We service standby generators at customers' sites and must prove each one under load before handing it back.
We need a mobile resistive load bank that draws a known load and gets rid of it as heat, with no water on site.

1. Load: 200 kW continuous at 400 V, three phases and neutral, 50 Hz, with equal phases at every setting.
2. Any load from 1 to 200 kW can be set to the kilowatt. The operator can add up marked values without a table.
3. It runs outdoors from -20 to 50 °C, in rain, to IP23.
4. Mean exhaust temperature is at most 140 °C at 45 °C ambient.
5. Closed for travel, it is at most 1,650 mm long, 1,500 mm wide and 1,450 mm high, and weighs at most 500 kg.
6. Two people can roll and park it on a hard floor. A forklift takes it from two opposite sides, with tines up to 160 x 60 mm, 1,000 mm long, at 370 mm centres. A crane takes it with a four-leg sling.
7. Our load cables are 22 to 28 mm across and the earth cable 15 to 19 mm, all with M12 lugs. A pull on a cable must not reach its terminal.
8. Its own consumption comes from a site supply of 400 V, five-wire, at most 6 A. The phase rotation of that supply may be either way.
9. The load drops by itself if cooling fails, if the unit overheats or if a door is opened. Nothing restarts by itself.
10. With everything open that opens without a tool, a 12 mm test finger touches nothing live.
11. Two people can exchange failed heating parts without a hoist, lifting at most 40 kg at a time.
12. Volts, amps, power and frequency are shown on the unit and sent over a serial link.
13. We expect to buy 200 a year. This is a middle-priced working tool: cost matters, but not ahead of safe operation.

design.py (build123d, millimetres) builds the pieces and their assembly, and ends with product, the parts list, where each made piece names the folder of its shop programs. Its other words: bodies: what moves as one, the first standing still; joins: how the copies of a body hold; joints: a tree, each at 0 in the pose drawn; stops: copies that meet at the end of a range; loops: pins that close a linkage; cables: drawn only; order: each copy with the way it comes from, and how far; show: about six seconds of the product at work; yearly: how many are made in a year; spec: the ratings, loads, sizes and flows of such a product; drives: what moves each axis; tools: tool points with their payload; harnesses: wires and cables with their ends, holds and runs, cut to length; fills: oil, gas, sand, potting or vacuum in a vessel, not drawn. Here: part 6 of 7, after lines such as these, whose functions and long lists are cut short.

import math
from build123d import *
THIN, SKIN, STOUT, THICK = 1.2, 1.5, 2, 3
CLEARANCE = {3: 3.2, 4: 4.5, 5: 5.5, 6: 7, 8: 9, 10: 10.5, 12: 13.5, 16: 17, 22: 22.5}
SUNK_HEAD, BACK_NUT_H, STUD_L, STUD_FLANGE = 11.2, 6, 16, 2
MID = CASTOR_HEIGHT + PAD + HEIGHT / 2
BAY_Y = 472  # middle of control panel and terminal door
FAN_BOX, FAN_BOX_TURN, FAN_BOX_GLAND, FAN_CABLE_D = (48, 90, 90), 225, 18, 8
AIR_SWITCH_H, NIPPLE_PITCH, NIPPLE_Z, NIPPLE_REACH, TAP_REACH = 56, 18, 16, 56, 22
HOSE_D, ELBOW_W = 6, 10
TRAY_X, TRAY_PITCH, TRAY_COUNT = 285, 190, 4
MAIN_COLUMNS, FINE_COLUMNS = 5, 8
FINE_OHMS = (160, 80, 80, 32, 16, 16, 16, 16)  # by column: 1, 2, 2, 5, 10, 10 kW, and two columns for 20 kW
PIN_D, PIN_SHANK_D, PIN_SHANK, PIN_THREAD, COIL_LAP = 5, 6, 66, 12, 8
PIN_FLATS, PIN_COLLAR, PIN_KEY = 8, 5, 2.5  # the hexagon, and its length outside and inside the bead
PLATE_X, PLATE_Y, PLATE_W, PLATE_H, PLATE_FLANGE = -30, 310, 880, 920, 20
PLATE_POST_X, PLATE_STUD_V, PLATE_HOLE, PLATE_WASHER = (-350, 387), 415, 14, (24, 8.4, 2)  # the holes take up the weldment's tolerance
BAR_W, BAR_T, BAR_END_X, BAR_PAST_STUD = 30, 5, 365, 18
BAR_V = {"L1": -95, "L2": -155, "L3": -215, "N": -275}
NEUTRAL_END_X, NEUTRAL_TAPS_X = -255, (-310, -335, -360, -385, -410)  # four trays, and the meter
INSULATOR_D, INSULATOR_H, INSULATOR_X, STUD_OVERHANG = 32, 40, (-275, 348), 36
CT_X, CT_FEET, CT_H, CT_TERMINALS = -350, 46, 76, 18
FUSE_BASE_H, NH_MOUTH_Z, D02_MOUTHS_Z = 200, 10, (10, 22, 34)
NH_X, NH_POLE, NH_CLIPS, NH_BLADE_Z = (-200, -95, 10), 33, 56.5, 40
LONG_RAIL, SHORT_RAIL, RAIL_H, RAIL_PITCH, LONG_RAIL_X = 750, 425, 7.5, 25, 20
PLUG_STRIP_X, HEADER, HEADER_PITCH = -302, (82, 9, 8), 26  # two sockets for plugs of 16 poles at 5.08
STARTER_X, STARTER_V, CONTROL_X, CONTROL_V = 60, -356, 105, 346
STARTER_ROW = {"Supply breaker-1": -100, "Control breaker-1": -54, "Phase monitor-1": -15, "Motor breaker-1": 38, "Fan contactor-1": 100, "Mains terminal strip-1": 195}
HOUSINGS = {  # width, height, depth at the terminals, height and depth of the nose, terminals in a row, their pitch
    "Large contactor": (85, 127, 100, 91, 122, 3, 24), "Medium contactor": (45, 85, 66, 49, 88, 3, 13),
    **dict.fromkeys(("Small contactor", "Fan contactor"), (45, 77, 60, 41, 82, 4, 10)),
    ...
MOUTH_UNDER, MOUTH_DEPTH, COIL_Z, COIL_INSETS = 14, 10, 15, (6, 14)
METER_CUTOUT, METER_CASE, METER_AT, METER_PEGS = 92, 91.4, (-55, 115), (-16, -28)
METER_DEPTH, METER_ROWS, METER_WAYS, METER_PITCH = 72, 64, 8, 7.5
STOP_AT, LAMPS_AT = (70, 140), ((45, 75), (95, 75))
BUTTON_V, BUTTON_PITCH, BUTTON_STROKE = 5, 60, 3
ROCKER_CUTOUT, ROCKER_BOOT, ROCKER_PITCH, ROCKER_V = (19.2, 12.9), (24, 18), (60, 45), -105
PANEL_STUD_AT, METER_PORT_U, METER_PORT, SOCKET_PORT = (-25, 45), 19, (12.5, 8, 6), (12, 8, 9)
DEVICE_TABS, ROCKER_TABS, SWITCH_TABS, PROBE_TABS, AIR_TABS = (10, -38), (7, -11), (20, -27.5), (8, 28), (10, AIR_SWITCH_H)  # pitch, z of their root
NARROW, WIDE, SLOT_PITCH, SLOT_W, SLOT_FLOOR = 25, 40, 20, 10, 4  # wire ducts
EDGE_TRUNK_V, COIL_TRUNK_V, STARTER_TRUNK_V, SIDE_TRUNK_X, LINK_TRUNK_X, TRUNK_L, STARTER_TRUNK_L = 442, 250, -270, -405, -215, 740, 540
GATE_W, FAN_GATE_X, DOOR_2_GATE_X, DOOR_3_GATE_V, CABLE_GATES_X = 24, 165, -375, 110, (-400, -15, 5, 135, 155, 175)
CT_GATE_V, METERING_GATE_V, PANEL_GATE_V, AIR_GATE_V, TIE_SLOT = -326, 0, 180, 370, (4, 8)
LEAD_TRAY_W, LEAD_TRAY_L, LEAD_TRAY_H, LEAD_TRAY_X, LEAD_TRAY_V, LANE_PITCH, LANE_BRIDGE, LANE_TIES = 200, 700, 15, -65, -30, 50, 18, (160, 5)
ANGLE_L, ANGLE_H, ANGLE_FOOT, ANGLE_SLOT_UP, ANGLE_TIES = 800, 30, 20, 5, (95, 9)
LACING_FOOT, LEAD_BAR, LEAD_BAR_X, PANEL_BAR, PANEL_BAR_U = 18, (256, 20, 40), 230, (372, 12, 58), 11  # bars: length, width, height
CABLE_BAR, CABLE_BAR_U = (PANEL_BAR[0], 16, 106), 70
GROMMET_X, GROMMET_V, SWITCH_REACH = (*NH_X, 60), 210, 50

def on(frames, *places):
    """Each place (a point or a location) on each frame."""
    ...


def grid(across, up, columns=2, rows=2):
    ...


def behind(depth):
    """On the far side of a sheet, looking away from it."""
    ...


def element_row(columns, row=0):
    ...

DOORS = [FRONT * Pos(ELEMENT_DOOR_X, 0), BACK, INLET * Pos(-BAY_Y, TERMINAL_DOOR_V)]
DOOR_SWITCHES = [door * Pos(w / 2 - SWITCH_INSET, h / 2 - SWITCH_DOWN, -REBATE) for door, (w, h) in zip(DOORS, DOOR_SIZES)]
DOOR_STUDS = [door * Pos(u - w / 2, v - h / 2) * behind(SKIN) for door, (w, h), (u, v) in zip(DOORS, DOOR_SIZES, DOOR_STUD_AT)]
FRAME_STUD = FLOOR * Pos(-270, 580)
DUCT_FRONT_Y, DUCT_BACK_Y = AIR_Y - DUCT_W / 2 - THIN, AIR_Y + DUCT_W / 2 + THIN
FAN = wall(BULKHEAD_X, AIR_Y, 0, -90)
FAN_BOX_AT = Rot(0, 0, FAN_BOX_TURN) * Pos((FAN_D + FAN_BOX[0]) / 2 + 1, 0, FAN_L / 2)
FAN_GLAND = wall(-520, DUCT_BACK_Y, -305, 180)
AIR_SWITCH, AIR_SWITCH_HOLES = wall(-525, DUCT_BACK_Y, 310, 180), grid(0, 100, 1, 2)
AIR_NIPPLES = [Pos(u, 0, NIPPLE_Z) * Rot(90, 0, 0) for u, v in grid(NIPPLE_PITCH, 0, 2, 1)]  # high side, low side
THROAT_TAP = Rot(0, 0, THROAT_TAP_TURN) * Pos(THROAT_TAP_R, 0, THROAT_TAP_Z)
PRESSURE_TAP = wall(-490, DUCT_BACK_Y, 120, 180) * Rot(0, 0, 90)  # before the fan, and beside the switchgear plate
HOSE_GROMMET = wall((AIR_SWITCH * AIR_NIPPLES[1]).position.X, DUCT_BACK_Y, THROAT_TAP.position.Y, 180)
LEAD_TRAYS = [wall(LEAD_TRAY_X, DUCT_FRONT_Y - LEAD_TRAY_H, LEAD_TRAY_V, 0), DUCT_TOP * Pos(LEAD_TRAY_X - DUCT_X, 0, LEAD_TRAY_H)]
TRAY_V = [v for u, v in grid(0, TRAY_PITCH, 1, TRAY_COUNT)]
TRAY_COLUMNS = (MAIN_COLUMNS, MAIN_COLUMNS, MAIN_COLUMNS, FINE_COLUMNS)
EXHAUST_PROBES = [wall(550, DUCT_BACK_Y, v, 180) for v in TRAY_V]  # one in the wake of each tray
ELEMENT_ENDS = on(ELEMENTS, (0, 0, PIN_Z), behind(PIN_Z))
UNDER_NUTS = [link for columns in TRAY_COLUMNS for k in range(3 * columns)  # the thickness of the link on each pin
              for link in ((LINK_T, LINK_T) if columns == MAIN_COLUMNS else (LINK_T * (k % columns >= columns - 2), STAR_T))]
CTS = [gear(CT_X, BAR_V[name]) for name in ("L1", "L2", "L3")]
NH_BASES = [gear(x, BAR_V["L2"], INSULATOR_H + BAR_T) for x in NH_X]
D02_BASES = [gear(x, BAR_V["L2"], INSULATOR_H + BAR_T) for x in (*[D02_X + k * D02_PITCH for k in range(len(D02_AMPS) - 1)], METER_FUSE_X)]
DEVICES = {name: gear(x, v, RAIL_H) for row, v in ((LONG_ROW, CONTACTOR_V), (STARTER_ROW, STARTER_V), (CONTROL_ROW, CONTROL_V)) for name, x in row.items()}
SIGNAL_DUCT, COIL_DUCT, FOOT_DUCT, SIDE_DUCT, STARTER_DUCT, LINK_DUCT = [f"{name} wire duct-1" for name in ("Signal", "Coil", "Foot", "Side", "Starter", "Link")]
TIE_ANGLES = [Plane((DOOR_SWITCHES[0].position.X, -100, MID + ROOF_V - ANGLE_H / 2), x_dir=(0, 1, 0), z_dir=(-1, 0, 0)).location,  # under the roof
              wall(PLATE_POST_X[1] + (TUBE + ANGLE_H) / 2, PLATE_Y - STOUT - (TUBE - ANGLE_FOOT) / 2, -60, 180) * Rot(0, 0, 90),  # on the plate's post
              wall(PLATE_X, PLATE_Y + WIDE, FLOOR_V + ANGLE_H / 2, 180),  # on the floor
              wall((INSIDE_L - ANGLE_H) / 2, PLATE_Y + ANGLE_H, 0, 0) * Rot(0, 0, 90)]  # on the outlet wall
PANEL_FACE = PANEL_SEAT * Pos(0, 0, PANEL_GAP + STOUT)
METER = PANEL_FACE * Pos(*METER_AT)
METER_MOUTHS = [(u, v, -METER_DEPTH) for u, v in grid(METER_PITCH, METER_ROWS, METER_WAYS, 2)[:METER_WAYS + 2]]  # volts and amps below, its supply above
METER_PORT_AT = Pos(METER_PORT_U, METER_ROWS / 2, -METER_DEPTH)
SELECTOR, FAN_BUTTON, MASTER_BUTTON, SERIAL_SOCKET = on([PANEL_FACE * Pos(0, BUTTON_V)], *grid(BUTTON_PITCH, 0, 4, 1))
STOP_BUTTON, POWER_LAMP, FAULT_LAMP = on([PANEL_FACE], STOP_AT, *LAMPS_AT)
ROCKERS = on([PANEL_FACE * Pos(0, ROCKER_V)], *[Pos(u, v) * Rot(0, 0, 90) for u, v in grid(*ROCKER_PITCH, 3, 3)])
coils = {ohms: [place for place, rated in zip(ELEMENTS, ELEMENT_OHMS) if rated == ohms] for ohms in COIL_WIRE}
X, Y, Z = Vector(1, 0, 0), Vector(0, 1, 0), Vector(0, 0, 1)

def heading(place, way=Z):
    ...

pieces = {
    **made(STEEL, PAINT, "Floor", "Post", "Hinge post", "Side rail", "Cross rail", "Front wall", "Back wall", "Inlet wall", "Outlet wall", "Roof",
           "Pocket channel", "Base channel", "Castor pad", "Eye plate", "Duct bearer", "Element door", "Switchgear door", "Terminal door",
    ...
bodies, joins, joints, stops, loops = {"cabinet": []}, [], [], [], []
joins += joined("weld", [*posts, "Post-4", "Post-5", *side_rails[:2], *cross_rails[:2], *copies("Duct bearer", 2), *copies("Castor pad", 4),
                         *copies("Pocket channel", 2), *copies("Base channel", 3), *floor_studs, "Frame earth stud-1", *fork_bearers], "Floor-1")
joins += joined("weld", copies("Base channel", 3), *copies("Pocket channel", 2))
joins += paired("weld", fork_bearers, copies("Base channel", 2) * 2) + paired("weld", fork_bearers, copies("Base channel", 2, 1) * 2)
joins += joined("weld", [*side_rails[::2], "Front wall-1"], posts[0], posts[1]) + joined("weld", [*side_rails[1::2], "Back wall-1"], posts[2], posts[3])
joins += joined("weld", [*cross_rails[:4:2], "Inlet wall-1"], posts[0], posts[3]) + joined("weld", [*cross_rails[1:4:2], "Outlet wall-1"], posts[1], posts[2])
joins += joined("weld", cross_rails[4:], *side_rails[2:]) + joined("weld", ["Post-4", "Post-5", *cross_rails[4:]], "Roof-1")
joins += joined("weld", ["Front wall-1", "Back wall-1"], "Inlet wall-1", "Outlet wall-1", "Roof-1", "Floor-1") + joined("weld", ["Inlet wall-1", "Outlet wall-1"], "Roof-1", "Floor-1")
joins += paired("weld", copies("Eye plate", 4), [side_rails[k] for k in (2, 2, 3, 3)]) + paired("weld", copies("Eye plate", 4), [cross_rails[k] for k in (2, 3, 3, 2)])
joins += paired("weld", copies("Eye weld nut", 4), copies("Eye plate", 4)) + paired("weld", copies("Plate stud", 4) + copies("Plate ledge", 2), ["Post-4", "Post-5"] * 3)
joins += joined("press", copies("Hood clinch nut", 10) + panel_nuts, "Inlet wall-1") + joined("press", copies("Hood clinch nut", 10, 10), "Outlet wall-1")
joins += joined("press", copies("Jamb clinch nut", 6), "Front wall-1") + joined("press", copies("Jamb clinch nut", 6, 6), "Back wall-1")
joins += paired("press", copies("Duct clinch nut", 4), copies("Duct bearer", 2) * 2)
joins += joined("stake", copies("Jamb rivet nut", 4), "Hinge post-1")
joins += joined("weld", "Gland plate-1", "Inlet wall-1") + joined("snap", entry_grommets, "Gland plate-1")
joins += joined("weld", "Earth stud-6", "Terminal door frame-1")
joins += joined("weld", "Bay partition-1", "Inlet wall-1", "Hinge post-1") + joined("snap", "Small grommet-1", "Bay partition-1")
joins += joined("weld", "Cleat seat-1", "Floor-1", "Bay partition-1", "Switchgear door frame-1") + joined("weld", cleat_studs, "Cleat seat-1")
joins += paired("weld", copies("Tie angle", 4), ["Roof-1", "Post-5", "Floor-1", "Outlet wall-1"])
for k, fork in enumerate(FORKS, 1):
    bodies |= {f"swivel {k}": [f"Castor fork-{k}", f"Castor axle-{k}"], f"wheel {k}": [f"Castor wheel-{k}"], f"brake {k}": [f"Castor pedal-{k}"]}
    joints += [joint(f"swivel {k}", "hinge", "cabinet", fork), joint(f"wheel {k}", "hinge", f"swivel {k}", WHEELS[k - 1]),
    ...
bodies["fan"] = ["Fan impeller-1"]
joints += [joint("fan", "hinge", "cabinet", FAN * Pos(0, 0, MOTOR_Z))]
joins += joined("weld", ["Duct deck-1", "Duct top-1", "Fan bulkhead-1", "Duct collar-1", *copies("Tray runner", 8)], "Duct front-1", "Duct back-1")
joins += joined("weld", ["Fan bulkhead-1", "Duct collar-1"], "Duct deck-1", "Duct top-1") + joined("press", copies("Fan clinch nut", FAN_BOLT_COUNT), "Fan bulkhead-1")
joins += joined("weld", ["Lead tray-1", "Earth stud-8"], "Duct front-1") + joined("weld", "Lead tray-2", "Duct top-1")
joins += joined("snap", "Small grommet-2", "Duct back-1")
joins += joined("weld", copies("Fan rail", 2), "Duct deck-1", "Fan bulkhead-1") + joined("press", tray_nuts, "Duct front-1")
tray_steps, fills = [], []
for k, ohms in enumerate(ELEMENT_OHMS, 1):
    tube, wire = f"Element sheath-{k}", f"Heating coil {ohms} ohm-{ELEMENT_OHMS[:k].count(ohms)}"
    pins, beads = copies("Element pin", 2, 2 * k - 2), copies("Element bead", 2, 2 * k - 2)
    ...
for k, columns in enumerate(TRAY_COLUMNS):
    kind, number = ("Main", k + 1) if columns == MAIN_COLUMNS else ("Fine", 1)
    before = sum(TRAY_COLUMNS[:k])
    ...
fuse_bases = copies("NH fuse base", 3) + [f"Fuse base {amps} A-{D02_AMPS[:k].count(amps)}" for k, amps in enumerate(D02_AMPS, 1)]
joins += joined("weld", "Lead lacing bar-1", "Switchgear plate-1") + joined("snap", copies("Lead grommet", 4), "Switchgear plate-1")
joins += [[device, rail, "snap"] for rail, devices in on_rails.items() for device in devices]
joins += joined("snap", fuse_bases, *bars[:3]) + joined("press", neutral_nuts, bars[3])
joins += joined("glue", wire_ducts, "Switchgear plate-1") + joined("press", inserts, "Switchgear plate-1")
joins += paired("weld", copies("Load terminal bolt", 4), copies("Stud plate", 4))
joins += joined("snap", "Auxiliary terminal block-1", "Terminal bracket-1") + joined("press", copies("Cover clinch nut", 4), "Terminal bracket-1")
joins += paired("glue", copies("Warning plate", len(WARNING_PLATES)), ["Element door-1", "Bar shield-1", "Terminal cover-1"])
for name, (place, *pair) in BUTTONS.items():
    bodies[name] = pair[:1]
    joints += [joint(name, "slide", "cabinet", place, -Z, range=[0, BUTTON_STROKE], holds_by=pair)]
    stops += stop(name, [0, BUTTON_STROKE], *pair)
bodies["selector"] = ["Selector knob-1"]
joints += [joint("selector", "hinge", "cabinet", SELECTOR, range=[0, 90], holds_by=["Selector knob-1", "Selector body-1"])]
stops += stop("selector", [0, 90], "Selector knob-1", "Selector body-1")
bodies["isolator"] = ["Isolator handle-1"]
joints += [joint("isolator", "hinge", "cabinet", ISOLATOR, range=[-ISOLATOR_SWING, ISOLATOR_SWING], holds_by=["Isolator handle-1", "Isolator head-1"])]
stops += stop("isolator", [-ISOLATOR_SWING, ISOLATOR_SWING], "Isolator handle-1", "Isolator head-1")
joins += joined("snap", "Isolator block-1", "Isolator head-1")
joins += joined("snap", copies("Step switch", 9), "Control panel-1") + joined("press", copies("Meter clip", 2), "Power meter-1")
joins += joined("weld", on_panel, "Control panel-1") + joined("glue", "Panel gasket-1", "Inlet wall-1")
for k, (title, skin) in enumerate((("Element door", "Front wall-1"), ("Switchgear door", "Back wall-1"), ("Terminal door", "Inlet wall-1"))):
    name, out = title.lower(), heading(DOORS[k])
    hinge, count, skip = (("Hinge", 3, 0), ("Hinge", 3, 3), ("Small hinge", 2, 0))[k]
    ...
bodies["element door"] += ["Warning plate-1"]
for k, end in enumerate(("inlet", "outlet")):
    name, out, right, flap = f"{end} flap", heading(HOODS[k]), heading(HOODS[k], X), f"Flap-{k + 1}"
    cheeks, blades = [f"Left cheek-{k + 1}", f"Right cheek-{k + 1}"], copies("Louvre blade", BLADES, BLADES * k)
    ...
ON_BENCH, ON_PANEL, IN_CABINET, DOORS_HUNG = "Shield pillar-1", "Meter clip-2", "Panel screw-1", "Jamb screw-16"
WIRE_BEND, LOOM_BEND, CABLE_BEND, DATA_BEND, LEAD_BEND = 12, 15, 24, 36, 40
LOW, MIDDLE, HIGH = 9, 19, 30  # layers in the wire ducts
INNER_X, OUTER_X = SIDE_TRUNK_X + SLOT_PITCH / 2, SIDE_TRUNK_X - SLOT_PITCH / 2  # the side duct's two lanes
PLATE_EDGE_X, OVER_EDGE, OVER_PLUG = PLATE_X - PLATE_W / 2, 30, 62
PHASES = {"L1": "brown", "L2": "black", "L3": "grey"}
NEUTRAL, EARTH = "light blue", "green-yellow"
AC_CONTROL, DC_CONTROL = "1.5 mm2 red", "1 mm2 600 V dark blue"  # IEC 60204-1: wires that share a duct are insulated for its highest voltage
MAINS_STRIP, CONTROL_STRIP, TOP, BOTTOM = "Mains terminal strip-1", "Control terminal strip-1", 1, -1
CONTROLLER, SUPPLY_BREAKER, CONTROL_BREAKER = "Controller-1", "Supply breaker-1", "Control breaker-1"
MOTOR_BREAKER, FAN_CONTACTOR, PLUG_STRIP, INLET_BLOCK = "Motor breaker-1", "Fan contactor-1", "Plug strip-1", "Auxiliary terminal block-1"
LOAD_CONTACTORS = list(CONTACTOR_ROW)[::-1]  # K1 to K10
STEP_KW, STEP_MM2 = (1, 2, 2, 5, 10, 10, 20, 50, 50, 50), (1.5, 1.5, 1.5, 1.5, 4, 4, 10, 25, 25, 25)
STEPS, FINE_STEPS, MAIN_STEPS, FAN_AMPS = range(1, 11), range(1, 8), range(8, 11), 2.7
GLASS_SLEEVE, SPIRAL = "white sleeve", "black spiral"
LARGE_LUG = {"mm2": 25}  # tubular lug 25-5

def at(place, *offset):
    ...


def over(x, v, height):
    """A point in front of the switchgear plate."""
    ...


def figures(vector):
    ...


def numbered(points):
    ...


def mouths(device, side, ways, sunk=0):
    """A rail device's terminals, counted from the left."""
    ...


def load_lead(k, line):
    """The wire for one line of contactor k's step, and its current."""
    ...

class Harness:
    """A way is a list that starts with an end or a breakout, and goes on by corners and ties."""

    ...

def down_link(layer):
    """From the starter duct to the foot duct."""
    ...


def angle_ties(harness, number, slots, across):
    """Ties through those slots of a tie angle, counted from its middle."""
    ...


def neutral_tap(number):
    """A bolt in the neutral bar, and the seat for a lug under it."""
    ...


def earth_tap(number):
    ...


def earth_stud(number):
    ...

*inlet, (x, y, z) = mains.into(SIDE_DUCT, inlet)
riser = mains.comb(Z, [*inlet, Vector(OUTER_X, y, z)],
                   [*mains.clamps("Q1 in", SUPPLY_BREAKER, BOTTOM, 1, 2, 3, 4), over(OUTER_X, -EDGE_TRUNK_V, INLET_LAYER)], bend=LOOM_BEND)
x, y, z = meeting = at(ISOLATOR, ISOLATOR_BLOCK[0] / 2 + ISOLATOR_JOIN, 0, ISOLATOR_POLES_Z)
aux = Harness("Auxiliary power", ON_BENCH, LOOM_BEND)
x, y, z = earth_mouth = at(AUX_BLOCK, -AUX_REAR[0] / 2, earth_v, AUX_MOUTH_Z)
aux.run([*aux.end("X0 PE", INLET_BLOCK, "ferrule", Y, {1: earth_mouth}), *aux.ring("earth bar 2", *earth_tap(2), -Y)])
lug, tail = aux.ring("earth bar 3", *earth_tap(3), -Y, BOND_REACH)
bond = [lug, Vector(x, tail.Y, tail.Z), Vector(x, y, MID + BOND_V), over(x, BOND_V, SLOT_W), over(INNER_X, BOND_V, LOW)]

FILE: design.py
upper = aux.comb(-X,
                 aux.clamps("Q1 out", SUPPLY_BREAKER, TOP, 1, 2, 3, 4),
                 aux.clamps("Q3 in", CONTROL_BREAKER, TOP, 1),
                 aux.clamps("monitor", "Phase monitor-1", TOP, 1, 2, 3),
                 aux.clamps("Q2 in", MOTOR_BREAKER, TOP, 1, 2, 3),
                 aux.clamps("K11 in", FAN_CONTACTOR, TOP, 1, 2, 3),
                 aux.clamps("X1 fan", MAINS_STRIP, TOP, 13, 14, 15))
lower = aux.comb(-X, [*upper, *down_link(LOW)],
                 aux.clamps("Q3 out", CONTROL_BREAKER, BOTTOM, 1),
                 aux.clamps("Q2 out", MOTOR_BREAKER, BOTTOM, 1, 2, 3),
                 aux.clamps("K11 out", FAN_CONTACTOR, BOTTOM, 1, 2, 3),
                 aux.clamps("X1 N", MAINS_STRIP, BOTTOM, 1, 2, 3),
                 aux.clamps("X1 L", MAINS_STRIP, BOTTOM, 4, 5, 6),
                 aux.clamps("X1 PE", MAINS_STRIP, BOTTOM, 7, 8))
riser = aux.comb(Z, [*lower, over(INNER_X, -EDGE_TRUNK_V, LOW)], bond)
coils = aux.comb(-X,
                 aux.clamps("G1 in", "Power supply-1", BOTTOM, 2, 3, 4),
                 aux.clamps("K12", "Enable relay-1", BOTTOM, 1, 2),
                 aux.plug("J2", COIL_DUCT), aux.plug("J3", COIL_DUCT),
                 *[aux.coil(f"K{k}", device, COIL_DUCT) for k, device in enumerate(LOAD_CONTACTORS, 1)])
aux.run([*riser, over(INNER_X, COIL_TRUNK_V, LOW), *coils])

for pole, ((phase, colour), line) in enumerate(zip(PHASES.items(), "UVW"), 1):
    aux.wire(f"Q1_{phase}", f"1.5 mm2 {colour}", FAN_AMPS, f"Q1 out.{pole}", f"Q2 in.{pole}", f"monitor.{pole}")
    aux.wire(f"Q2_{phase}", f"1.5 mm2 {colour}", FAN_AMPS, f"Q2 out.{pole}", f"K11 in.{pole}")
    aux.wire(f"FAN_{line}", f"1.5 mm2 {colour}", FAN_AMPS, f"K11 out.{pole}", f"X1 fan.{12 + pole}")
aux.wire("PE", f"2.5 mm2 {EARTH}", 0, "X0 PE.1", "earth bar 2.1")
aux.wire("PE", f"2.5 mm2 {EARTH}", 0, "earth bar 3.1", "X1 PE.7")
aux.wire("PE", f"1.5 mm2 {EARTH}", 0, "X1 PE.8", "G1 in.4")
aux.wire("N_230", f"1.5 mm2 {NEUTRAL}", 1.2, "Q1 out.4", "X1 N.1")
aux.wire("N_230", f"1.5 mm2 {NEUTRAL}", 0.3, "X1 N.2", "G1 in.3")
aux.wire("N_230", f"1.5 mm2 {NEUTRAL}", 0.7, "X1 N.3", *[f"K{k}.A2" for k in reversed(STEPS)])
aux.wire("Q1_L1", f"1.5 mm2 {PHASES['L1']}", 1.2, "Q1 out.1", "Q3 in.1")
aux.wire("L_230", AC_CONTROL, 1.2, "Q3 out.1", "X1 L.4")
aux.wire("L_230", AC_CONTROL, 0.3, "X1 L.5", "G1 in.2")
aux.wire("L_230", AC_CONTROL, 0.7, "X1 L.6", "K12.1")
aux.wire("L_SAFE", AC_CONTROL, 0.7, "K12.2", "J3.1")
for k, contactor in zip(STEPS, LOAD_CONTACTORS):
    aux.wire(f"COIL{k}", AC_CONTROL, 0.15 if "Large" in contactor else 0.04, f"J2.{k}", f"K{k}.A1")

# ---- The 24 V supply, and the controller's step outputs to the relay board.
#      Control strip X2: 1 and 3 +24V, 2 and 4 GND, 5 the fault lamp, 6 to 20 the safety chain.
#      Safety relays, upper terminals: 1 GND, 2 the supply, 3 the start input.
outputs = Harness("24 V supply and step outputs", ON_BENCH)
supply = outputs.comb(-X,
                      outputs.clamps("G1 out", "Power supply-1", TOP, 1, 2, 3, 4, 5),
                      outputs.clamps("K13 coil", "Enable relay-2", TOP, 1),
                      outputs.clamps("K12 coil", "Enable relay-1", TOP, 1, 2),
                      outputs.clamps("X2 supply", CONTROL_STRIP, TOP, 1, 2),
                      outputs.clamps("X2 chain", CONTROL_STRIP, TOP, 18, 19),
                      outputs.clamps("outputs A", CONTROLLER, TOP, *range(21, 27)),
                      outputs.clamps("outputs B", CONTROLLER, TOP, *range(27, 33)),
                      outputs.clamps("thermostat out", "Cabinet thermostat-1", TOP, 1))
outputs.run([*outputs.plug("J1", SIGNAL_DUCT), *supply])

outputs.wire("+24V", DC_CONTROL, 0.9, "G1 out.1", "X2 supply.1")
outputs.wire("+24V", DC_CONTROL, 0.4, "G1 out.2", "J1.1")
outputs.wire("GND", DC_CONTROL, 0.4, "G1 out.3", "X2 supply.2")
outputs.wire("GND", DC_CONTROL, 0.6, "G1 out.4", "J1.14")
outputs.wire("GND", DC_CONTROL, 0.2, "G1 out.5", "K13 coil.1", "K12 coil.1")
outputs.wire("ENABLE", DC_CONTROL, 0.1, "X2 chain.18", "K12 coil.2")
outputs.wire("COOL", DC_CONTROL, 0.3, "thermostat out.1", "X2 chain.19")
for k, net in enumerate(("+24V", *[f"STEP{k}" for k in STEPS], "GND")):
    outputs.wire(net, DC_CONTROL, 0.02 if "STEP" in net else 0.4, f"outputs {'AB'[k // 6]}.{21 + k}", f"J1.{2 + k}")

# ---- The safety chain on the plate, its taps to the controller, and the fan contactor's coil
chain = Harness("Safety chain", ON_BENCH, layer=MIDDLE)
upper = chain.comb(-X,
                   chain.coil("K11", FAN_CONTACTOR, STARTER_DUCT),
                   chain.clamps("K11 13", FAN_CONTACTOR, TOP, 4),
                   chain.clamps("Q2 14", MOTOR_BREAKER, TOP, 4))
lower = chain.comb(-X, [*upper, *down_link(MIDDLE)],
                   chain.clamps("X1 bond", MAINS_STRIP, BOTTOM, 9),
                   chain.clamps("K11 14", FAN_CONTACTOR, BOTTOM, 4),
                   chain.clamps("Q2 13", MOTOR_BREAKER, BOTTOM, 4),
                   chain.clamps("monitor contact", "Phase monitor-1", BOTTOM, 1, 3))
taps = chain.comb(-X,
                  chain.clamps("K13", "Enable relay-2", BOTTOM, 1, 2),
                  chain.clamps("X2 left", CONTROL_STRIP, BOTTOM, 2, 4, 5, 6, 7),
                  chain.clamps("X2 right", CONTROL_STRIP, BOTTOM, 13, 14, 15, 16, 17, 19, 20),
                  chain.clamps("commons", CONTROLLER, BOTTOM, 1, 2, 3, 4),
                  chain.clamps("taps", CONTROLLER, BOTTOM, 9, 10, 11, 12),
                  chain.clamps("thermostat in", "Cabinet thermostat-1", BOTTOM, 1))
chain.run([*lower, over(INNER_X, -EDGE_TRUNK_V, MIDDLE), over(INNER_X, COIL_TRUNK_V, MIDDLE), *taps])

chain.wire("EXHAUST_COOL", DC_CONTROL, 0.3, "X2 right.14", "thermostat in.1")
chain.wire("COOL", DC_CONTROL, 0.3, "X2 right.20", "monitor contact.1")
chain.wire("PHASES_RIGHT", DC_CONTROL, 0.3, "monitor contact.3", "Q2 13.4")
chain.wire("MOTOR_SOUND", DC_CONTROL, 0.3, "Q2 14.4", "K11 13.4")
chain.wire("FAN_RUNS", DC_CONTROL, 0.3, "K11 14.4", "X2 right.15")
chain.wire("ENABLE", DC_CONTROL, 0.2, "X2 right.16", "commons.1")  # feeds the step outputs
chain.wire("RUN", DC_CONTROL, 0.2, "X2 left.6", "K13.1")
chain.wire("FAN_ENABLE", DC_CONTROL, 0.2, "K13.2", "commons.2")  # feeds the fan output
chain.wire("FAN_COIL", DC_CONTROL, 0.2, "commons.3", "K11.A1")
chain.wire("GND", DC_CONTROL, 0.2, "X2 left.2", "K11.A2")
chain.wire("FAULT", DC_CONTROL, 0.03, "commons.4", "X2 left.5")
chain.wire("RUN", DC_CONTROL, 0.01, "X2 left.7", "taps.9")  # four taps tell the controller where the chain is open
chain.wire("DOORS_SHUT", DC_CONTROL, 0.01, "X2 right.13", "taps.10")
chain.wire("COOL", DC_CONTROL, 0.01, "X2 right.19", "taps.11")
chain.wire("ENABLE", DC_CONTROL, 0.01, "X2 right.17", "taps.12")
chain.wire("GND>PE", f"1.5 mm2 {EARTH}", 0, "X2 left.4", "X1 bond.9")

# ---- The safety chain's switches round the cabinet, each on a sheathed silicone pair
PAIR_D, PAIR_BEND, PAIR_SLACK, PAIR_LAYER = 6, 28, 1, 18
DOOR_3_RISE = 60


def side_entry(v, lane):
    """A cable's way over the plate's edge, aslant through a gate of the side duct, and up to the signal duct."""
    run = SIDE_TRUNK_X - WIDE / 2 - PLATE_EDGE_X
    return [over(PLATE_EDGE_X, v - run, PLATE_FLANGE + PAIR_D), over(SIDE_TRUNK_X, v + WIDE / 2, PAIR_LAYER), over(lane, EDGE_TRUNK_V, MIDDLE)]


guards = Harness("Interlocks", IN_CABINET, PAIR_BEND, MIDDLE, PAIR_SLACK)
to_plate = PLATE_Y + OVER_EDGE - DUCT_BACK_Y
door_1, door_2, door_3 = [guards.spades(f"door {k}", f"Door interlock switch-{k}", place, SWITCH_TABS, SWITCH_REACH)
                          for k, place in enumerate(DOOR_SWITCHES, 1)]
air = guards.spades("air", "Air pressure switch-1", AIR_SWITCH, AIR_TABS, to_plate - AIR_TABS[1])
roof_ties = angle_ties(guards, 1, range(-4, 5), PAIR_D)
x, y, z = guards.place(roof_ties[0])
from_outlet = [over(PLATE_POST_X[1], EDGE_TRUNK_V, OVER_EDGE), over(CONTROL_X + SHORT_RAIL / 2, EDGE_TRUNK_V, MIDDLE)]
door_1 += [Vector(x, door_1[1].Y, z), *roof_ties, Vector(x, PLATE_Y + OVER_EDGE, z), *from_outlet]
door_2 += [over(door_2[1].X, door_2[1].Z - MID, OVER_EDGE), over(DOOR_2_GATE_X + PAIR_BEND, EDGE_TRUNK_V, OVER_EDGE - PAIR_D)]
door_3 += [door_3[1] + Z * DOOR_3_RISE, *side_entry(DOOR_3_GATE_V, INNER_X)]
air += side_entry(AIR_GATE_V, SIDE_TRUNK_X)
for switch, way, pole, feed, back in (("door 3", door_3, 7, "RUN", "DOOR3_SHUT"),
                                      ("door 2", door_2, 9, "DOOR3_SHUT", "DOOR2_SHUT"),
                                      ("door 1", door_1, 11, "DOOR2_SHUT", "DOORS_SHUT"),
                                      ("air", air, 15, "FAN_RUNS", "ENABLE")):
    end, slot, lane = guards.clamps(f"X2 {switch}", CONTROL_STRIP, TOP, pole, pole + 1)
    guards.run([*way, lane, end])
    guards.cable("2x0.75 silicone cable", end, switch, (feed, pole, 1, "brown", 0.3), (back, pole + 1, 2, "blue", 0.3))

# ---- The four exhaust thermostats, in series; their wires rise along the outlet wall in glass sleeving, in ties of ETFE
PROBE_REACH, HOT_CONTROL = 35, "1 mm2 600 V silicone dark blue"

exhaust = Harness("Exhaust thermostats", IN_CABINET, LOOM_BEND, MIDDLE)
below = []
for k, (probe, tie) in enumerate(zip(EXHAUST_PROBES, angle_ties(exhaust, 4, (-2, 0, 2, 4), PAIR_D)), 1):
    x, y, z = exhaust.place(tie)
    way = [*exhaust.spades(f"B{k}", f"Exhaust thermostat-{k}", probe, PROBE_TABS, PROBE_REACH), Vector(x, y, probe.position.Z)]
    below = [[*exhaust.comb(Z, *below, way, cover=GLASS_SLEEVE), tie]]
end, slot, lane = exhaust.clamps("X2", CONTROL_STRIP, TOP, 13, 14)
sleeve_end = exhaust.join(from_outlet[-1] + X * LOOM_BEND, -X, [*below[0], Vector(x, y, MID + EDGE_TRUNK_V), from_outlet[0]], cover=GLASS_SLEEVE)
exhaust.run([*sleeve_end, lane, slot, end])
contacts = ["X2.13", *[f"B{k + 1}.{tab}" for k in range(TRAY_COUNT) for tab in (1, 2)], "X2.14"]
for net, start, end in zip(("DOORS_SHUT", "TRAY1_COOL", "TRAY2_COOL", "TRAY3_COOL", "EXHAUST_COOL"), contacts[::2], contacts[1::2]):
    exhaust.wire(net, HOT_CONTROL, 0.3, start, end)

# ---- Control panel, its switches and lamps all at 24 V. Its two looms end in plugs at the strip X3, and the data cables plug into meter and socket:
#      with these four plugs pulled, it comes off whole.
LOOM_DEPTH, JOIN_OVER_ROW, TIE_OVER_ROW, LAST_JOIN, TAIL_V, TAIL_REACH = STOUT + PANEL_BAR[2] + 5, 23, 43, 19, -28, 30
PLUG_REACH, METER_REACH, LUG_REACH, TAIL_SLACK = 70, 42, 30, 10
METER_SOCKET, SWITCH_SOCKET = on([DEVICES[PLUG_STRIP] * Pos(0, 0, HOUSINGS["Plug strip"][4])], *grid(0, HEADER_PITCH, 1, 2))

panel = Harness("Panel switches", ON_PANEL)


def panel_spades(name, copy, place, tabs=DEVICE_TABS):
    return panel.spades(name, copy, place, tabs, LOOM_DEPTH + tabs[1])


def panel_row(v, *devices):
    """The wires of one row of devices, gathered toward the lacing bar from both sides."""
    ways, bar = [panel_spades(*device) for device in devices], at(PANEL_FACE, PANEL_BAR_U, v, -LOOM_DEPTH)
    sides = [(along, [way for way in ways if (bar - way[-1]).dot(along) > WIRE_BEND]) for along in (Y, -Y)]
    beneath = [way for way in ways if (bar - way[-1]).length < WIRE_BEND]
    return [[*panel.comb(along, *side), bar] for along, side in sides if side] + beneath


rockers = [(f"S{k}", f"Step switch-{k}", place, ROCKER_TABS) for k, place in enumerate(ROCKERS, 1)]
buttons = [("selector", "Selector body-1", SELECTOR), ("fan", "Button body-1", FAN_BUTTON), ("master", "Button body-2", MASTER_BUTTON)]
lamps = [("power", "Power lamp-1", POWER_LAMP), ("fault", "Fault lamp-1", FAULT_LAMP)]
lower_rows = [panel_row(ROCKER_V + v, *rockers[3 * k:3 * k + 3]) for k, (u, v) in enumerate(grid(*ROCKER_PITCH, 1, 3))]
upper_rows = [panel_row(STOP_AT[1], ("stop", "Emergency stop body-1", STOP_BUTTON)), panel_row(LAMPS_AT[0][1], *lamps), panel_row(BUTTON_V, *buttons)]
halves = []
for along, (*rows, last) in ((Z, lower_rows), (-Z, upper_rows)):
    before = []
    for row in rows:
        bar, ways = row[0][-1], before + row
        gathered = panel.join(bar + along * JOIN_OVER_ROW, along, *ways) if ways[1:] else ways[0]
        before = [[*gathered, panel.tie("Panel lacing bar-1", bar + along * TIE_OVER_ROW, along)]]
    halves.append([*panel.join(last[0][-1] + along * LAST_JOIN, along, *before, *last), at(PANEL_FACE, PANEL_BAR_U, TAIL_V, -LOOM_DEPTH)])
tail = panel.join(halves[0][-1] + X * TAIL_REACH, X, *halves, bend=CABLE_BEND)
plug = panel.socket("X3", PLUG_STRIP, "pluggable 5.08 16", SWITCH_SOCKET, PLUG_REACH, after=IN_CABINET, keyed="coding pin at pole 1")
panel.run([*tail, panel.place(tail[0]) + X * 2 * TAIL_REACH, *plug[::-1]], LEAD_BEND, TAIL_SLACK, cover=SPIRAL)

panel.wire("PANEL_24V", DC_CONTROL, 0.7, "X3.1", "stop.1")
panel.wire("PANEL_24V", DC_CONTROL, 0.15, "stop.1", "power.1", "master.1", "fan.1", "selector.1", *[f"S{k}.1" for k in (7, 8, 9, 6, 5, 4, 1, 2, 3)])
panel.wire("GND", DC_CONTROL, 0.05, "X3.2", "power.2", "fault.2")
panel.wire("FAULT", DC_CONTROL, 0.03, "X3.3", "fault.1")
panel.wire("RUN", DC_CONTROL, 0.6, "stop.2", "X3.4")
for k, (switch, *device) in enumerate(rockers + buttons):
    panel.wire(f"{switch.upper()}_ON", DC_CONTROL, 0.01, f"{switch}.2", f"X3.{k + 5}")

# ---- The meter's loom. Its plug: 1, 3 and 5 the phases, 7 neutral, 8 earth, 9 to 12 the current transformers, 14 to 16 the 24 V.
#      The stop button is fed through this plug, so that no load comes on while the transformers are open.
METER_TIES_V, CT_AMPS = (45, -70), 3.6

gauge = Harness("Panel meter", ON_PANEL, LOOM_BEND + 1)
meter_mouths = [at(METER, *mouth) for mouth in METER_MOUTHS]
meter, feed = [gauge.end(name, "Power meter-1", "ferrule", X, numbered(ways), METER_REACH)
               for name, ways in (("meter", meter_mouths[:METER_WAYS]), ("meter supply", meter_mouths[METER_WAYS:]))]
x, y, z = meter[1]
stud = [*gauge.ring("panel", *earth_stud(9), Y, LUG_REACH), at(PANEL_FACE, METER_AT[0], PANEL_STUD_AT[1], -METER_DEPTH - METER_REACH)]
loom = gauge.comb(-Y, meter, *[[*way, Vector(x, y - LEAD_BEND, z)] for way in (stud, feed)])
ties = [gauge.tie("Cable lacing bar-1", at(PANEL_FACE, CABLE_BAR_U, v, -METER_DEPTH - METER_REACH), -Z) for v in METER_TIES_V]
plug = gauge.socket("X3", PLUG_STRIP, "pluggable 5.08 16", METER_SOCKET, PLUG_REACH, after=IN_CABINET, keyed="coding pin at pole 16")
gauge.run([*loom, Vector(x, BAY_Y - CABLE_BAR_U, z), ties[0]], DATA_BEND, cover=SPIRAL)
gauge.run(ties, cover=SPIRAL)
gauge.run([ties[1], gauge.place(ties[1]) - Z * 2 * LEAD_BEND, *plug[::-1]], LEAD_BEND, TAIL_SLACK, cover=SPIRAL)

for k, (phase, colour) in enumerate(PHASES.items(), 1):
    gauge.wire(f"V_{phase}", f"1.5 mm2 {colour}", 0.01, f"X3.{2 * k - 1}", f"meter.{k}")
    gauge.wire(f"I_{phase}", f"2.5 mm2 {colour}", CT_AMPS, f"X3.{8 + k}", f"meter.{4 + k}")
gauge.wire("N", f"1.5 mm2 {NEUTRAL}", 0.01, "X3.7", "meter.4")
gauge.wire("PE", f"2.5 mm2 {EARTH}", 0, "X3.8", "panel.1")
gauge.wire("I_RETURN", "2.5 mm2 white", CT_AMPS, "X3.12", "meter.8")
gauge.wire("+24V", DC_CONTROL, 0.9, "X3.14", "meter supply.1")
gauge.wire("+24V>PANEL_24V", DC_CONTROL, 0.7, "meter supply.1", "X3.15")
gauge.wire("GND", DC_CONTROL, 0.2, "X3.16", "meter supply.2")

# ---- From the plug strip to the controller, the safety relays and the control strip
FEED_LAYER, STRIP_REACH = 14, 22

panel_feed = Harness("Panel feed", ON_BENCH, layer=HIGH)


def strip_ends(harness, name, side, ways):
    return harness.end(f"X3 {name}", PLUG_STRIP, "ferrule", Z * side, mouths(PLUG_STRIP, side, ways), STRIP_REACH)


blocks = [strip_ends(panel_feed, block, TOP, range(4 * k + 1, 4 * k + 5)) for k, block in enumerate(("supply", *"ABC"))]
upper = panel_feed.comb(-X, *[[end, over(reach.X, PANEL_GATE_V, FEED_LAYER)] for end, reach in blocks])
end, reach = strip_ends(panel_feed, "meter", BOTTOM, (14, 15, 16))
riser = panel_feed.comb(Z, [end, over(reach.X, METERING_GATE_V, FEED_LAYER), over(OUTER_X, METERING_GATE_V, FEED_LAYER)],
                        [*upper, over(OUTER_X, PANEL_GATE_V, FEED_LAYER)], bend=CABLE_BEND)
inputs = panel_feed.comb(-X,
                         panel_feed.clamps("K13", "Enable relay-2", TOP, 2, 3),
                         panel_feed.clamps("K12", "Enable relay-1", TOP, 3),
                         panel_feed.clamps("X2 panel", CONTROL_STRIP, TOP, 3, 4, 5, 6),
                         *[panel_feed.clamps(f"inputs {block}", CONTROLLER, TOP, *range(4 * k + 1, 4 * k + 5)) for k, block in enumerate("ABC")])
panel_feed.run([*riser, over(OUTER_X, CONTROL_V, FEED_LAYER), over(CABLE_GATES_X[0], PLATE_STUD_V, FEED_LAYER),
                over(CABLE_GATES_X[0], EDGE_TRUNK_V, FEED_LAYER), *inputs], CABLE_BEND)

panel_feed.wire("+24V", DC_CONTROL, 0.9, "X2 panel.3", "X3 meter.14")
panel_feed.wire("PANEL_24V", DC_CONTROL, 0.7, "X3 meter.15", "X3 supply.1")
panel_feed.wire("GND", DC_CONTROL, 0.25, "X2 panel.4", "X3 supply.2", "X3 meter.16")
panel_feed.wire("FAULT", DC_CONTROL, 0.03, "X2 panel.5", "X3 supply.3")
panel_feed.wire("RUN", DC_CONTROL, 0.6, "X3 supply.4", "X2 panel.6")
panel_feed.wire("RUN", DC_CONTROL, 0.1, "X2 panel.6", "K13.2")
panel_feed.wire("FAN_ON", DC_CONTROL, 0.01, "inputs C.11", "K13.3")
panel_feed.wire("MASTER_ON", DC_CONTROL, 0.01, "inputs C.12", "K12.3")
for k, (switch, *device) in enumerate(rockers + buttons):
    panel_feed.wire(f"{switch.upper()}_ON", DC_CONTROL, 0.01, f"X3 {'ABC'[k // 4]}.{k + 5}", f"inputs {'ABC'[k // 4]}.{k + 1}")

# ---- Data cables, from the controller to the meter and the serial socket
PORT_REACH, SOCKET_REACH, DATA_SLACK = 52, 82, 10
RS485 = (("A", "white"), ("B", "brown"), ("COMMON", "grey"))
RS232 = (("TX", "green"), ("RX", "yellow"))

data = Harness("Data cables", IN_CABINET, DATA_BEND, HIGH)
x, y, z = mouth = over(SIDE_TRUNK_X, EDGE_TRUNK_V, HIGH)
plugs = [data.socket("meter", "Power meter-1", "pluggable 3.81 3", METER * METER_PORT_AT * behind(0), PORT_REACH),
         data.socket("socket", "Serial socket-1", "M12 5", SERIAL_SOCKET * behind(-DEVICE_TABS[1]), SOCKET_REACH)]
entry = data.join(mouth, X, *[[end, reach, Vector(reach.X, y, z)] for end, reach in plugs], slack=DATA_SLACK)
for port, ways in (("port 1", range(13, 18)), ("port 2", range(18, 21))):
    data.run([*entry, data.clamps(port, CONTROLLER, TOP, *ways)[-1], port])

data.cable("5x0.25 screened twisted-pair cable", "port 1", "socket",
           *[(f"HOST_{line}", 13 + k, 1 + k, colour, 0.01) for k, (line, colour) in enumerate(RS485 + RS232)])
data.cable("3x0.25 screened twisted-pair cable", "port 2", "meter",
           *[(f"METER_{line}", 18 + k, 1 + k, colour, 0.01) for k, (line, colour) in enumerate(RS485)])

# ---- Metering: fused voltage leads, the current transformers with their earthed common return, and the panel's earth.
#      The transformers' wires leave the shield in the side duct.
CT_REACH, CT_DROP_X, TAP_LUG_REACH, FUSE_REACH = 45, -442, 30, 25

metering = Harness("Metering", ON_BENCH, LOOM_BEND + 1)
secondaries = [metering.ring(f"T{k} {mark}", f"Current transformer-{k}", 4, place * Pos(0, v, CT_H), -X, CT_REACH)
               for k, place in enumerate(CTS, 1) for mark, (u, v) in zip(("S2", "S1"), grid(0, CT_TERMINALS, 1, 2))]
currents = metering.comb(-Z, *secondaries, bend=WIRE_BEND)
x, y, z = corner = over(CT_DROP_X, CT_GATE_V, SLOT_W)
taps = metering.join(corner + Y * LOOM_BEND, -Y, [*currents, over(CT_X - CT_REACH, BAR_V["N"], CT_H), over(x, CT_GATE_V, CT_H)],
                     [*metering.ring("N", *neutral_tap(5), -Z, TAP_LUG_REACH), over(x, CT_GATE_V, INSULATOR_H + 2 * BAR_T)])
earths, lane = metering.clamps("X1 PE", MAINS_STRIP, BOTTOM, 10, 11)[:2], -EDGE_TRUNK_V - PAIR_D
riser = metering.join(over(SIDE_TRUNK_X, CT_GATE_V + LOOM_BEND, FEED_LAYER), Z, [*taps, Vector(SIDE_TRUNK_X, y, z)],
                      [*earths, over(STARTER_ROW[MAINS_STRIP], lane, MIDDLE), over(SIDE_TRUNK_X, lane, MIDDLE)])
end, reach = strip_ends(metering, "amps", BOTTOM, range(7, 13))
metering.run([*riser, over(SIDE_TRUNK_X, METERING_GATE_V, FEED_LAYER), over(reach.X, METERING_GATE_V, FEED_LAYER), end])
volts = metering.end("F11", fuse_bases[-1], "ferrule", Z, numbered(at(D02_BASES[-1], 0, FUSE_BASE_H / 2, z) for z in D02_MOUTHS_Z), FUSE_REACH)
metering.run([*volts, *strip_ends(metering, "volts", BOTTOM, (1, 3, 5))[::-1]])

for k, (phase, colour) in enumerate(PHASES.items(), 1):
    metering.wire(f"V_{phase}", f"1.5 mm2 {colour}", 0.01, f"F11.{k}", f"X3 volts.{2 * k - 1}")
    metering.wire(f"I_{phase}", f"2.5 mm2 {colour}", CT_AMPS, f"T{k} S1.1", f"X3 amps.{8 + k}")
metering.wire("N", f"1.5 mm2 {NEUTRAL}", 0.01, "N.1", "X3 amps.7")
metering.wire("I_RETURN", "2.5 mm2 white", CT_AMPS, "T3 S2.1", "T2 S2.1", "T1 S2.1", "X3 amps.12")
metering.wire("I_RETURN>PE", f"2.5 mm2 {EARTH}", 0, "T3 S2.1", "X1 PE.10")
metering.wire("PE", f"2.5 mm2 {EARTH}", 0, "X1 PE.11", "X3 amps.8")

# ---- Fan lead and air hoses
MOTOR_REACH, GLAND_GRIP, MOTOR_SLACK, UNDER_SEAT, HOSE_REACH, HOSE_BOW, HOSE_SLACK = 48, 7, 10, (-490, 279), 28, 34, 3

fan_lead = Harness("Fan lead", IN_CABINET, DATA_BEND, HIGH)
motor_box, (x, y, z) = FAN * FAN_BOX_AT, FAN_GLAND.position
cores = numbered(at(motor_box, FAN_BOX[0] / 2 + FAN_BOX_GLAND, *core) for core in grid(3, 3))
motor = fan_lead.end("motor", "Fan casing and motor-1", "lead", heading(motor_box, X), cores, MOTOR_REACH)
gland = fan_lead.hold("gland", at(FAN_GLAND, 0, 0, GLAND_GRIP), Y, by="Cable gland-1")
fan_lead.run([*motor, Vector(x, motor[1].Y, z), gland], slack=MOTOR_SLACK)
fan_lead.run([gland, Vector(x, UNDER_SEAT[1], z), Vector(*UNDER_SEAT, MID - EDGE_TRUNK_V), over(UNDER_SEAT[0], -EDGE_TRUNK_V, HIGH),
              fan_lead.clamps("X1", MAINS_STRIP, BOTTOM, 12, 13, 14, 15)[-1], "X1"])
fan_lead.cable("4x1.5 cable", "X1", "motor", ("PE", 12, 4, EARTH, 0),
               *[(f"FAN_{line}", 13 + k, 1 + k, colour, FAN_AMPS) for k, (line, colour) in enumerate(zip("UVW", PHASES.values()))], d=FAN_CABLE_D)

hoses = Harness("Air hoses", "Air switch screw-1", CABLE_BEND, slack=HOSE_SLACK)
high, low = [hoses.end(f"switch {k}", "Air pressure switch-1", "fitting", -Z, {1: at(AIR_SWITCH * nipple, 0, 0, NIPPLE_REACH)}, HOSE_REACH)
             for k, nipple in enumerate(AIR_NIPPLES, 1)]
duct = hoses.end("tap 1", "Pressure tap-1", "fitting", Z, {1: at(PRESSURE_TAP, TAP_REACH, 0, NIPPLE_Z)}, HOSE_REACH)
nipple = at(FAN * THROAT_TAP, 0, 0, TAP_REACH)
throat = hoses.end("tap 2", "Fan casing and motor-1", "fitting", -X, {1: nipple}, nipple.X - HOSE_GROMMET.position.X)
hoses.run([*duct, *high[::-1]])
hoses.run([*throat, at(HOSE_GROMMET, 0, 0, HOSE_BOW), *low[::-1]])
hoses.cables += [{"kind": "PTFE hose 6x4", "d": HOSE_D, "from": f"switch {k}", "to": f"tap {k}"} for k in (1, 2)]

# ---- Load circuit, from the fuses F1 to F10 to the contactors K1 to K10
FEEDER_BEND, FEEDER_REACH, SUNK = 28, 28, MOUTH_DEPTH - 3  # the ferrules go right into their clamps

feeders = Harness("Fuse to contactor leads", ON_BENCH, FEEDER_BEND)
for k, contactor, fuse, base in zip(STEPS, LOAD_CONTACTORS, fuse_bases[-2::-1], (NH_BASES + D02_BASES)[-2::-1]):
    if "NH" in fuse:
        outlets = [at(base, u, FUSE_BASE_H / 2 - SUNK, NH_MOUTH_Z) for u, v in grid(NH_POLE, 0, 3, 1)]
    else:
        outlets = [at(base, 0, FUSE_BASE_H / 2 - SUNK, z) for z in D02_MOUTHS_Z]
    for pole, outlet in enumerate(outlets, 1):
        start, end = f"F{k} L{pole}", f"K{k} L{pole}"
        feeders.run([*feeders.end(start, fuse, "ferrule", Z, {pole: outlet}, FEEDER_REACH),
                     *feeders.end(end, contactor, "ferrule", -Z, mouths(contactor, BOTTOM, [pole], SUNK), FEEDER_REACH)[::-1]])
        feeders.wire(f"F{k}_L{pole}", *load_lead(k, f"L{pole}"), f"{start}.{pole}", f"{end}.{pole}")

# ---- Load leads: through the plate, up behind it, over the cool part of the duct and down its front to the elements
BEHIND_PLATE, LOOM_Y, TREFOIL_D, LOOM_D, FINE_LOOM_D, BARREL_R = -48, DUCT_FRONT_Y - 63, 19, 22, 24, 4


def terminal(tray, row, column, star=False):
    """An element's terminal pin, and the seat for a lug on it."""
    k = 2 * (3 * sum(TRAY_COLUMNS[:tray]) + row * TRAY_COLUMNS[tray] + column) + star
    return f"Element pin-{k + 1}", PIN_D, ELEMENT_ENDS[k] * Pos(0, 0, PIN_COLLAR + UNDER_NUTS[k])


def lane_ties(harness, number, lane, rows, across):
    tray, (u, v) = LEAD_TRAYS[number - 1], grid(LANE_PITCH, 0, TRAY_COUNT, 1)[lane]
    return [harness.tie(f"Lead tray-{number}", at(tray, u, row * LANE_TIES[0], across / 2), -heading(tray, Y)) for row in rows]


def over_duct(harness, lane, across):
    """From behind a grommet to the corner over the duct's front."""
    ties = lane_ties(harness, 2, lane, (2, 1, -1, -2), across)
    x, y, z = harness.place(ties[0])
    return [over(GROMMET_X[lane], GROMMET_V, BEHIND_PLATE), Vector(x, PLATE_Y + BEHIND_PLATE, z), *ties, Vector(x, LOOM_Y, z)]


for tray, k in enumerate(reversed(MAIN_STEPS)):
    leads, contactor = Harness(f"Tray {tray + 1} leads", IN_CABINET, LEAD_BEND), LOAD_CONTACTORS[k - 1]
    start = leads.end(f"K{k}", contactor, "ferrule", Z, mouths(contactor, TOP, (1, 2, 3), SUNK))
    x, y, z = leads.place(start[0])
    way = [*start, Vector(x, y, MID + GROMMET_V), *over_duct(leads, tray, TREFOIL_D), *lane_ties(leads, 1, tray, range(2, tray - 1, -1), TREFOIL_D)]
    x, y, z = leads.place(way[-1])
    tails = [leads.ring(phase, *terminal(tray, row, 0), -X, LUG_REACH, **LARGE_LUG) for row, phase in enumerate(PHASES)]
    leads.run([*way, *leads.comb(Z, *[[lug, tail - Y * BARREL_R, Vector(x, y, tail.Z)] for lug, tail in tails])], cover="ties")
    for pole, phase in enumerate(PHASES, 1):
        leads.wire(f"K{k}_{phase}", *load_lead(k, phase), f"K{k}.{pole}", f"{phase}.1")

# ---- Fine steps: one loom along the lacing bar and over the duct, and in glass sleeving along the tray, with a breakout for each step
FINE_BEND, FINE_TIES, TIE_PAST, OVER_BAR, COLUMN_REACH, FINE_BOW = 18, (1, 3), 38, 15, 62, 20

fine = Harness("Fine step leads", IN_CABINET, FINE_BEND)
gathered, columns = [], []
for k, contactor in zip(FINE_STEPS, LOAD_CONTACTORS):
    start = fine.end(f"K{k}", contactor, "ferrule", Z, mouths(contactor, TOP, (1, 2, 3)))
    if k < FINE_STEPS[-1]:
        corner = over(fine.place(start[0]).X, GROMMET_V, LEAD_BAR[2] + PAIR_D / 2 + k)  # the loom thickens
        gathered = [fine.comb(-X, *gathered, [*start, corner], bend=LOOM_BEND - 1)]
        if k in FINE_TIES:
            gathered[0].append(fine.tie("Lead lacing bar-1", corner - X * TIE_PAST, -X))
    else:
        corner = over(GROMMET_X[-1], GROMMET_V, LEAD_BAR[2] + OVER_BAR)
        last = [*start, fine.place(start[0]) + Z * FINE_BOW, corner]
        loom = fine.join(over(GROMMET_X[-1], GROMMET_V, OVER_BAR), -Y, [*gathered[0], corner], last, bend=2 * LOOM_BEND)
    columns.append([fine.ring(f"E{k} {phase}", *terminal(3, row, k - 1), Vector(-1, 0, row - 1).normalized(), mm2=STEP_MM2[k - 1]) for row, phase in enumerate(PHASES)])
    for pole, phase in enumerate(PHASES, 1):
        fine.wire(f"K{k}_{phase}", *load_lead(k, phase), f"K{k}.{pole}", f"E{k} {phase}.1")
beyond = []
for (u, v), column in reversed(list(zip(element_row(FINE_COLUMNS), columns))):
    breakout = fine.join(Vector(TRAY_X + u - COLUMN_REACH, LOOM_Y, MID + TRAY_V[-1]), -X, *column)
    if beyond:
        fine.run([*beyond, *breakout], cover=GLASS_SLEEVE)
    beyond = breakout
way = over_duct(fine, 3, FINE_LOOM_D)
fine.run([*loom, *way, Vector(way[-1].X - FINE_BOW, LOOM_Y, MID + TRAY_V[-1]), *beyond], LEAD_BEND, cover="ties")

# ---- Slack jumpers join the fine tray's star links, so that each column can grow by itself; with one phase on they carry its whole current,
#      which passes from lug to lug on one pin of each column
jumpers = Harness("Star jumpers", f"Pin nut-{len(ELEMENT_ENDS)}", slack=2)
for k in range(FINE_COLUMNS - 1):
    start, end = terminal(3, k % 2, k, star=True), terminal(3, (k + 1) % 2, k + 1, star=True)
    along = (end[2].position - start[2].position).normalized()
    jumpers.run([*jumpers.ring(f"from {k + 1}", *start, along, mm2=10), *jumpers.ring(f"to {k + 2}", *end, -along, mm2=10)])
    jumpers.wire("N", f"10 mm2 silicone {NEUTRAL}", round(sum(400 / math.sqrt(3) / ohms for ohms in FINE_OHMS[:k + 1]), 1), f"from {k + 1}.1", f"to {k + 2}.1")

# ---- Neutral leads, from the star links' last column, which a hand reaches beside the plate
STAR_REACH, STAR_LIFT, STAR_SWEEP, STAR_DROP, LEAD_D, BAR_REACH = 50, 6, (25, 30), 75, 9, 60

neutrals = Harness("Neutral leads", IN_CABINET, LEAD_BEND)
above = []
for tray, slots, across in ((3, [2], LEAD_D), (2, [-1], TREFOIL_D), (1, [-3], TREFOIL_D), (0, [], LOOM_D)):
    pin = terminal(tray, 1, TRAY_COLUMNS[tray] - 1, star=True)
    lug, tail = neutrals.ring(f"star {tray + 1}", *pin, (X - Z).normalized(), STAR_REACH, **LARGE_LUG)
    riser = at(TIE_ANGLES[1], tail.Z - TIE_ANGLES[1].position.Z - STAR_DROP, ANGLE_H / 2 - TIE_SLOT[0], LOOM_D / 2)
    way = [lug, tail + Y * STAR_LIFT, Vector(tail.X - STAR_SWEEP[0], riser.Y, tail.Z - STAR_SWEEP[1]), riser]
    if above:
        way = neutrals.join(riser - Z * STAR_SWEEP[1], -Z, above, way)
    above = way + angle_ties(neutrals, 2, slots, across)
    neutrals.wire("N", *load_lead(MAIN_STEPS[0], "N"), f"star {tray + 1}.1", f"bar {tray + 1}.1")
floor_ties = angle_ties(neutrals, 3, (-3, -1, 1), LOOM_D)
floor_line = neutrals.place(floor_ties[0])
tails = [[*neutrals.ring(f"bar {k}", *neutral_tap(k), -Z), Vector(x, floor_line.Y, MID + BAR_V["N"] - BAR_REACH), Vector(x, floor_line.Y, floor_line.Z)]
         for k, x in enumerate(NEUTRAL_TAPS_X[:TRAY_COUNT], 1)]
neutrals.run([*above, Vector(riser.X, floor_line.Y + STOUT, floor_line.Z), *floor_ties, *neutrals.comb(X, *tails, cover=GLASS_SLEEVE)], cover=GLASS_SLEEVE)

# ---- Earthing: from the earth bar to the welded frame, and from the frame to the duct and each door
MAIN_EARTH_REACH, MAIN_EARTH_DROP, DUCT_EARTH_REACH = (85, 90), 10, (40, 55)
LUG_PLAY = (CLEARANCE[8] - 8) / 2  # the stiff main earth draws its lug against the frame's stud
STRAP_L, STRAP_BOW = (370, 370, 380), (-45, 100, 70)  # long enough for a door opened right back
STRAP_WAYS = ([STRAP_BOW], [STRAP_BOW], [(90, -170, 12)])  # the third lies in the door's pan

earthing = Harness("Frame and duct earth", IN_CABINET, LEAD_BEND)
high, high_tail = earthing.ring("earth bar 1", *earth_tap(1), Y, MAIN_EARTH_REACH[0])
low, low_tail = earthing.ring("frame", "Frame earth nut-1", 8, FRAME_STUD * Pos(-LUG_PLAY, 0, STUD_FLANGE), -X, MAIN_EARTH_REACH[1])
earthing.run([high, high_tail + X * 2 * BARREL_R, Vector(low_tail.X, high_tail.Y, high_tail.Z - MAIN_EARTH_DROP), low_tail + Z * 2 * BARREL_R, low])
high, high_tail = earthing.ring("duct", *earth_stud(8), -Z, DUCT_EARTH_REACH[0])
low, low_tail = earthing.ring("floor", *earth_stud(7), Y, DUCT_EARTH_REACH[1])
earthing.run([high, high_tail - Y * BARREL_R, Vector(low_tail.X, low_tail.Y, high_tail.Z - LEAD_BEND), low_tail + Z * BARREL_R, low], CABLE_BEND)
earthing.wire("PE", f"50 mm2 flex {EARTH}", 0, "earth bar 1.1", "frame.1")
earthing.wire("PE", f"16 mm2 flex {EARTH}", 0, "floor.1", "duct.1")

straps = Harness("Door earth straps", DOORS_HUNG)
for k, (door, stud, length, way) in enumerate(zip(DOORS, DOOR_STUDS, STRAP_L, STRAP_WAYS), 1):
    to_hinge = -heading(door, X)
    from_frame, from_door = (to_hinge, (to_hinge - Z).normalized()) if k < 3 else (-Z, Z)
    start, end = straps.ring(f"frame {k}", *earth_stud(k + len(DOORS)), from_frame), straps.ring(f"door {k}", *earth_stud(k), from_door)
    straps.runs.append([*start, length, *[figures(at(stud, *point)) for point in reversed(way)], *end])
    straps.wire("PE", f"6 mm2 flex {EARTH}", 0, f"frame {k}.1", f"door {k}.1")

product = {
    "name": "Mobile resistive AC load bank, 200 kW 400 V",
    "yearly": 200,
    "pieces": pieces,
    "bodies": bodies,
    "joins": joins,
    "joints": joints,
    "stops": stops,
    "loops": loops,
    "fills": fills,
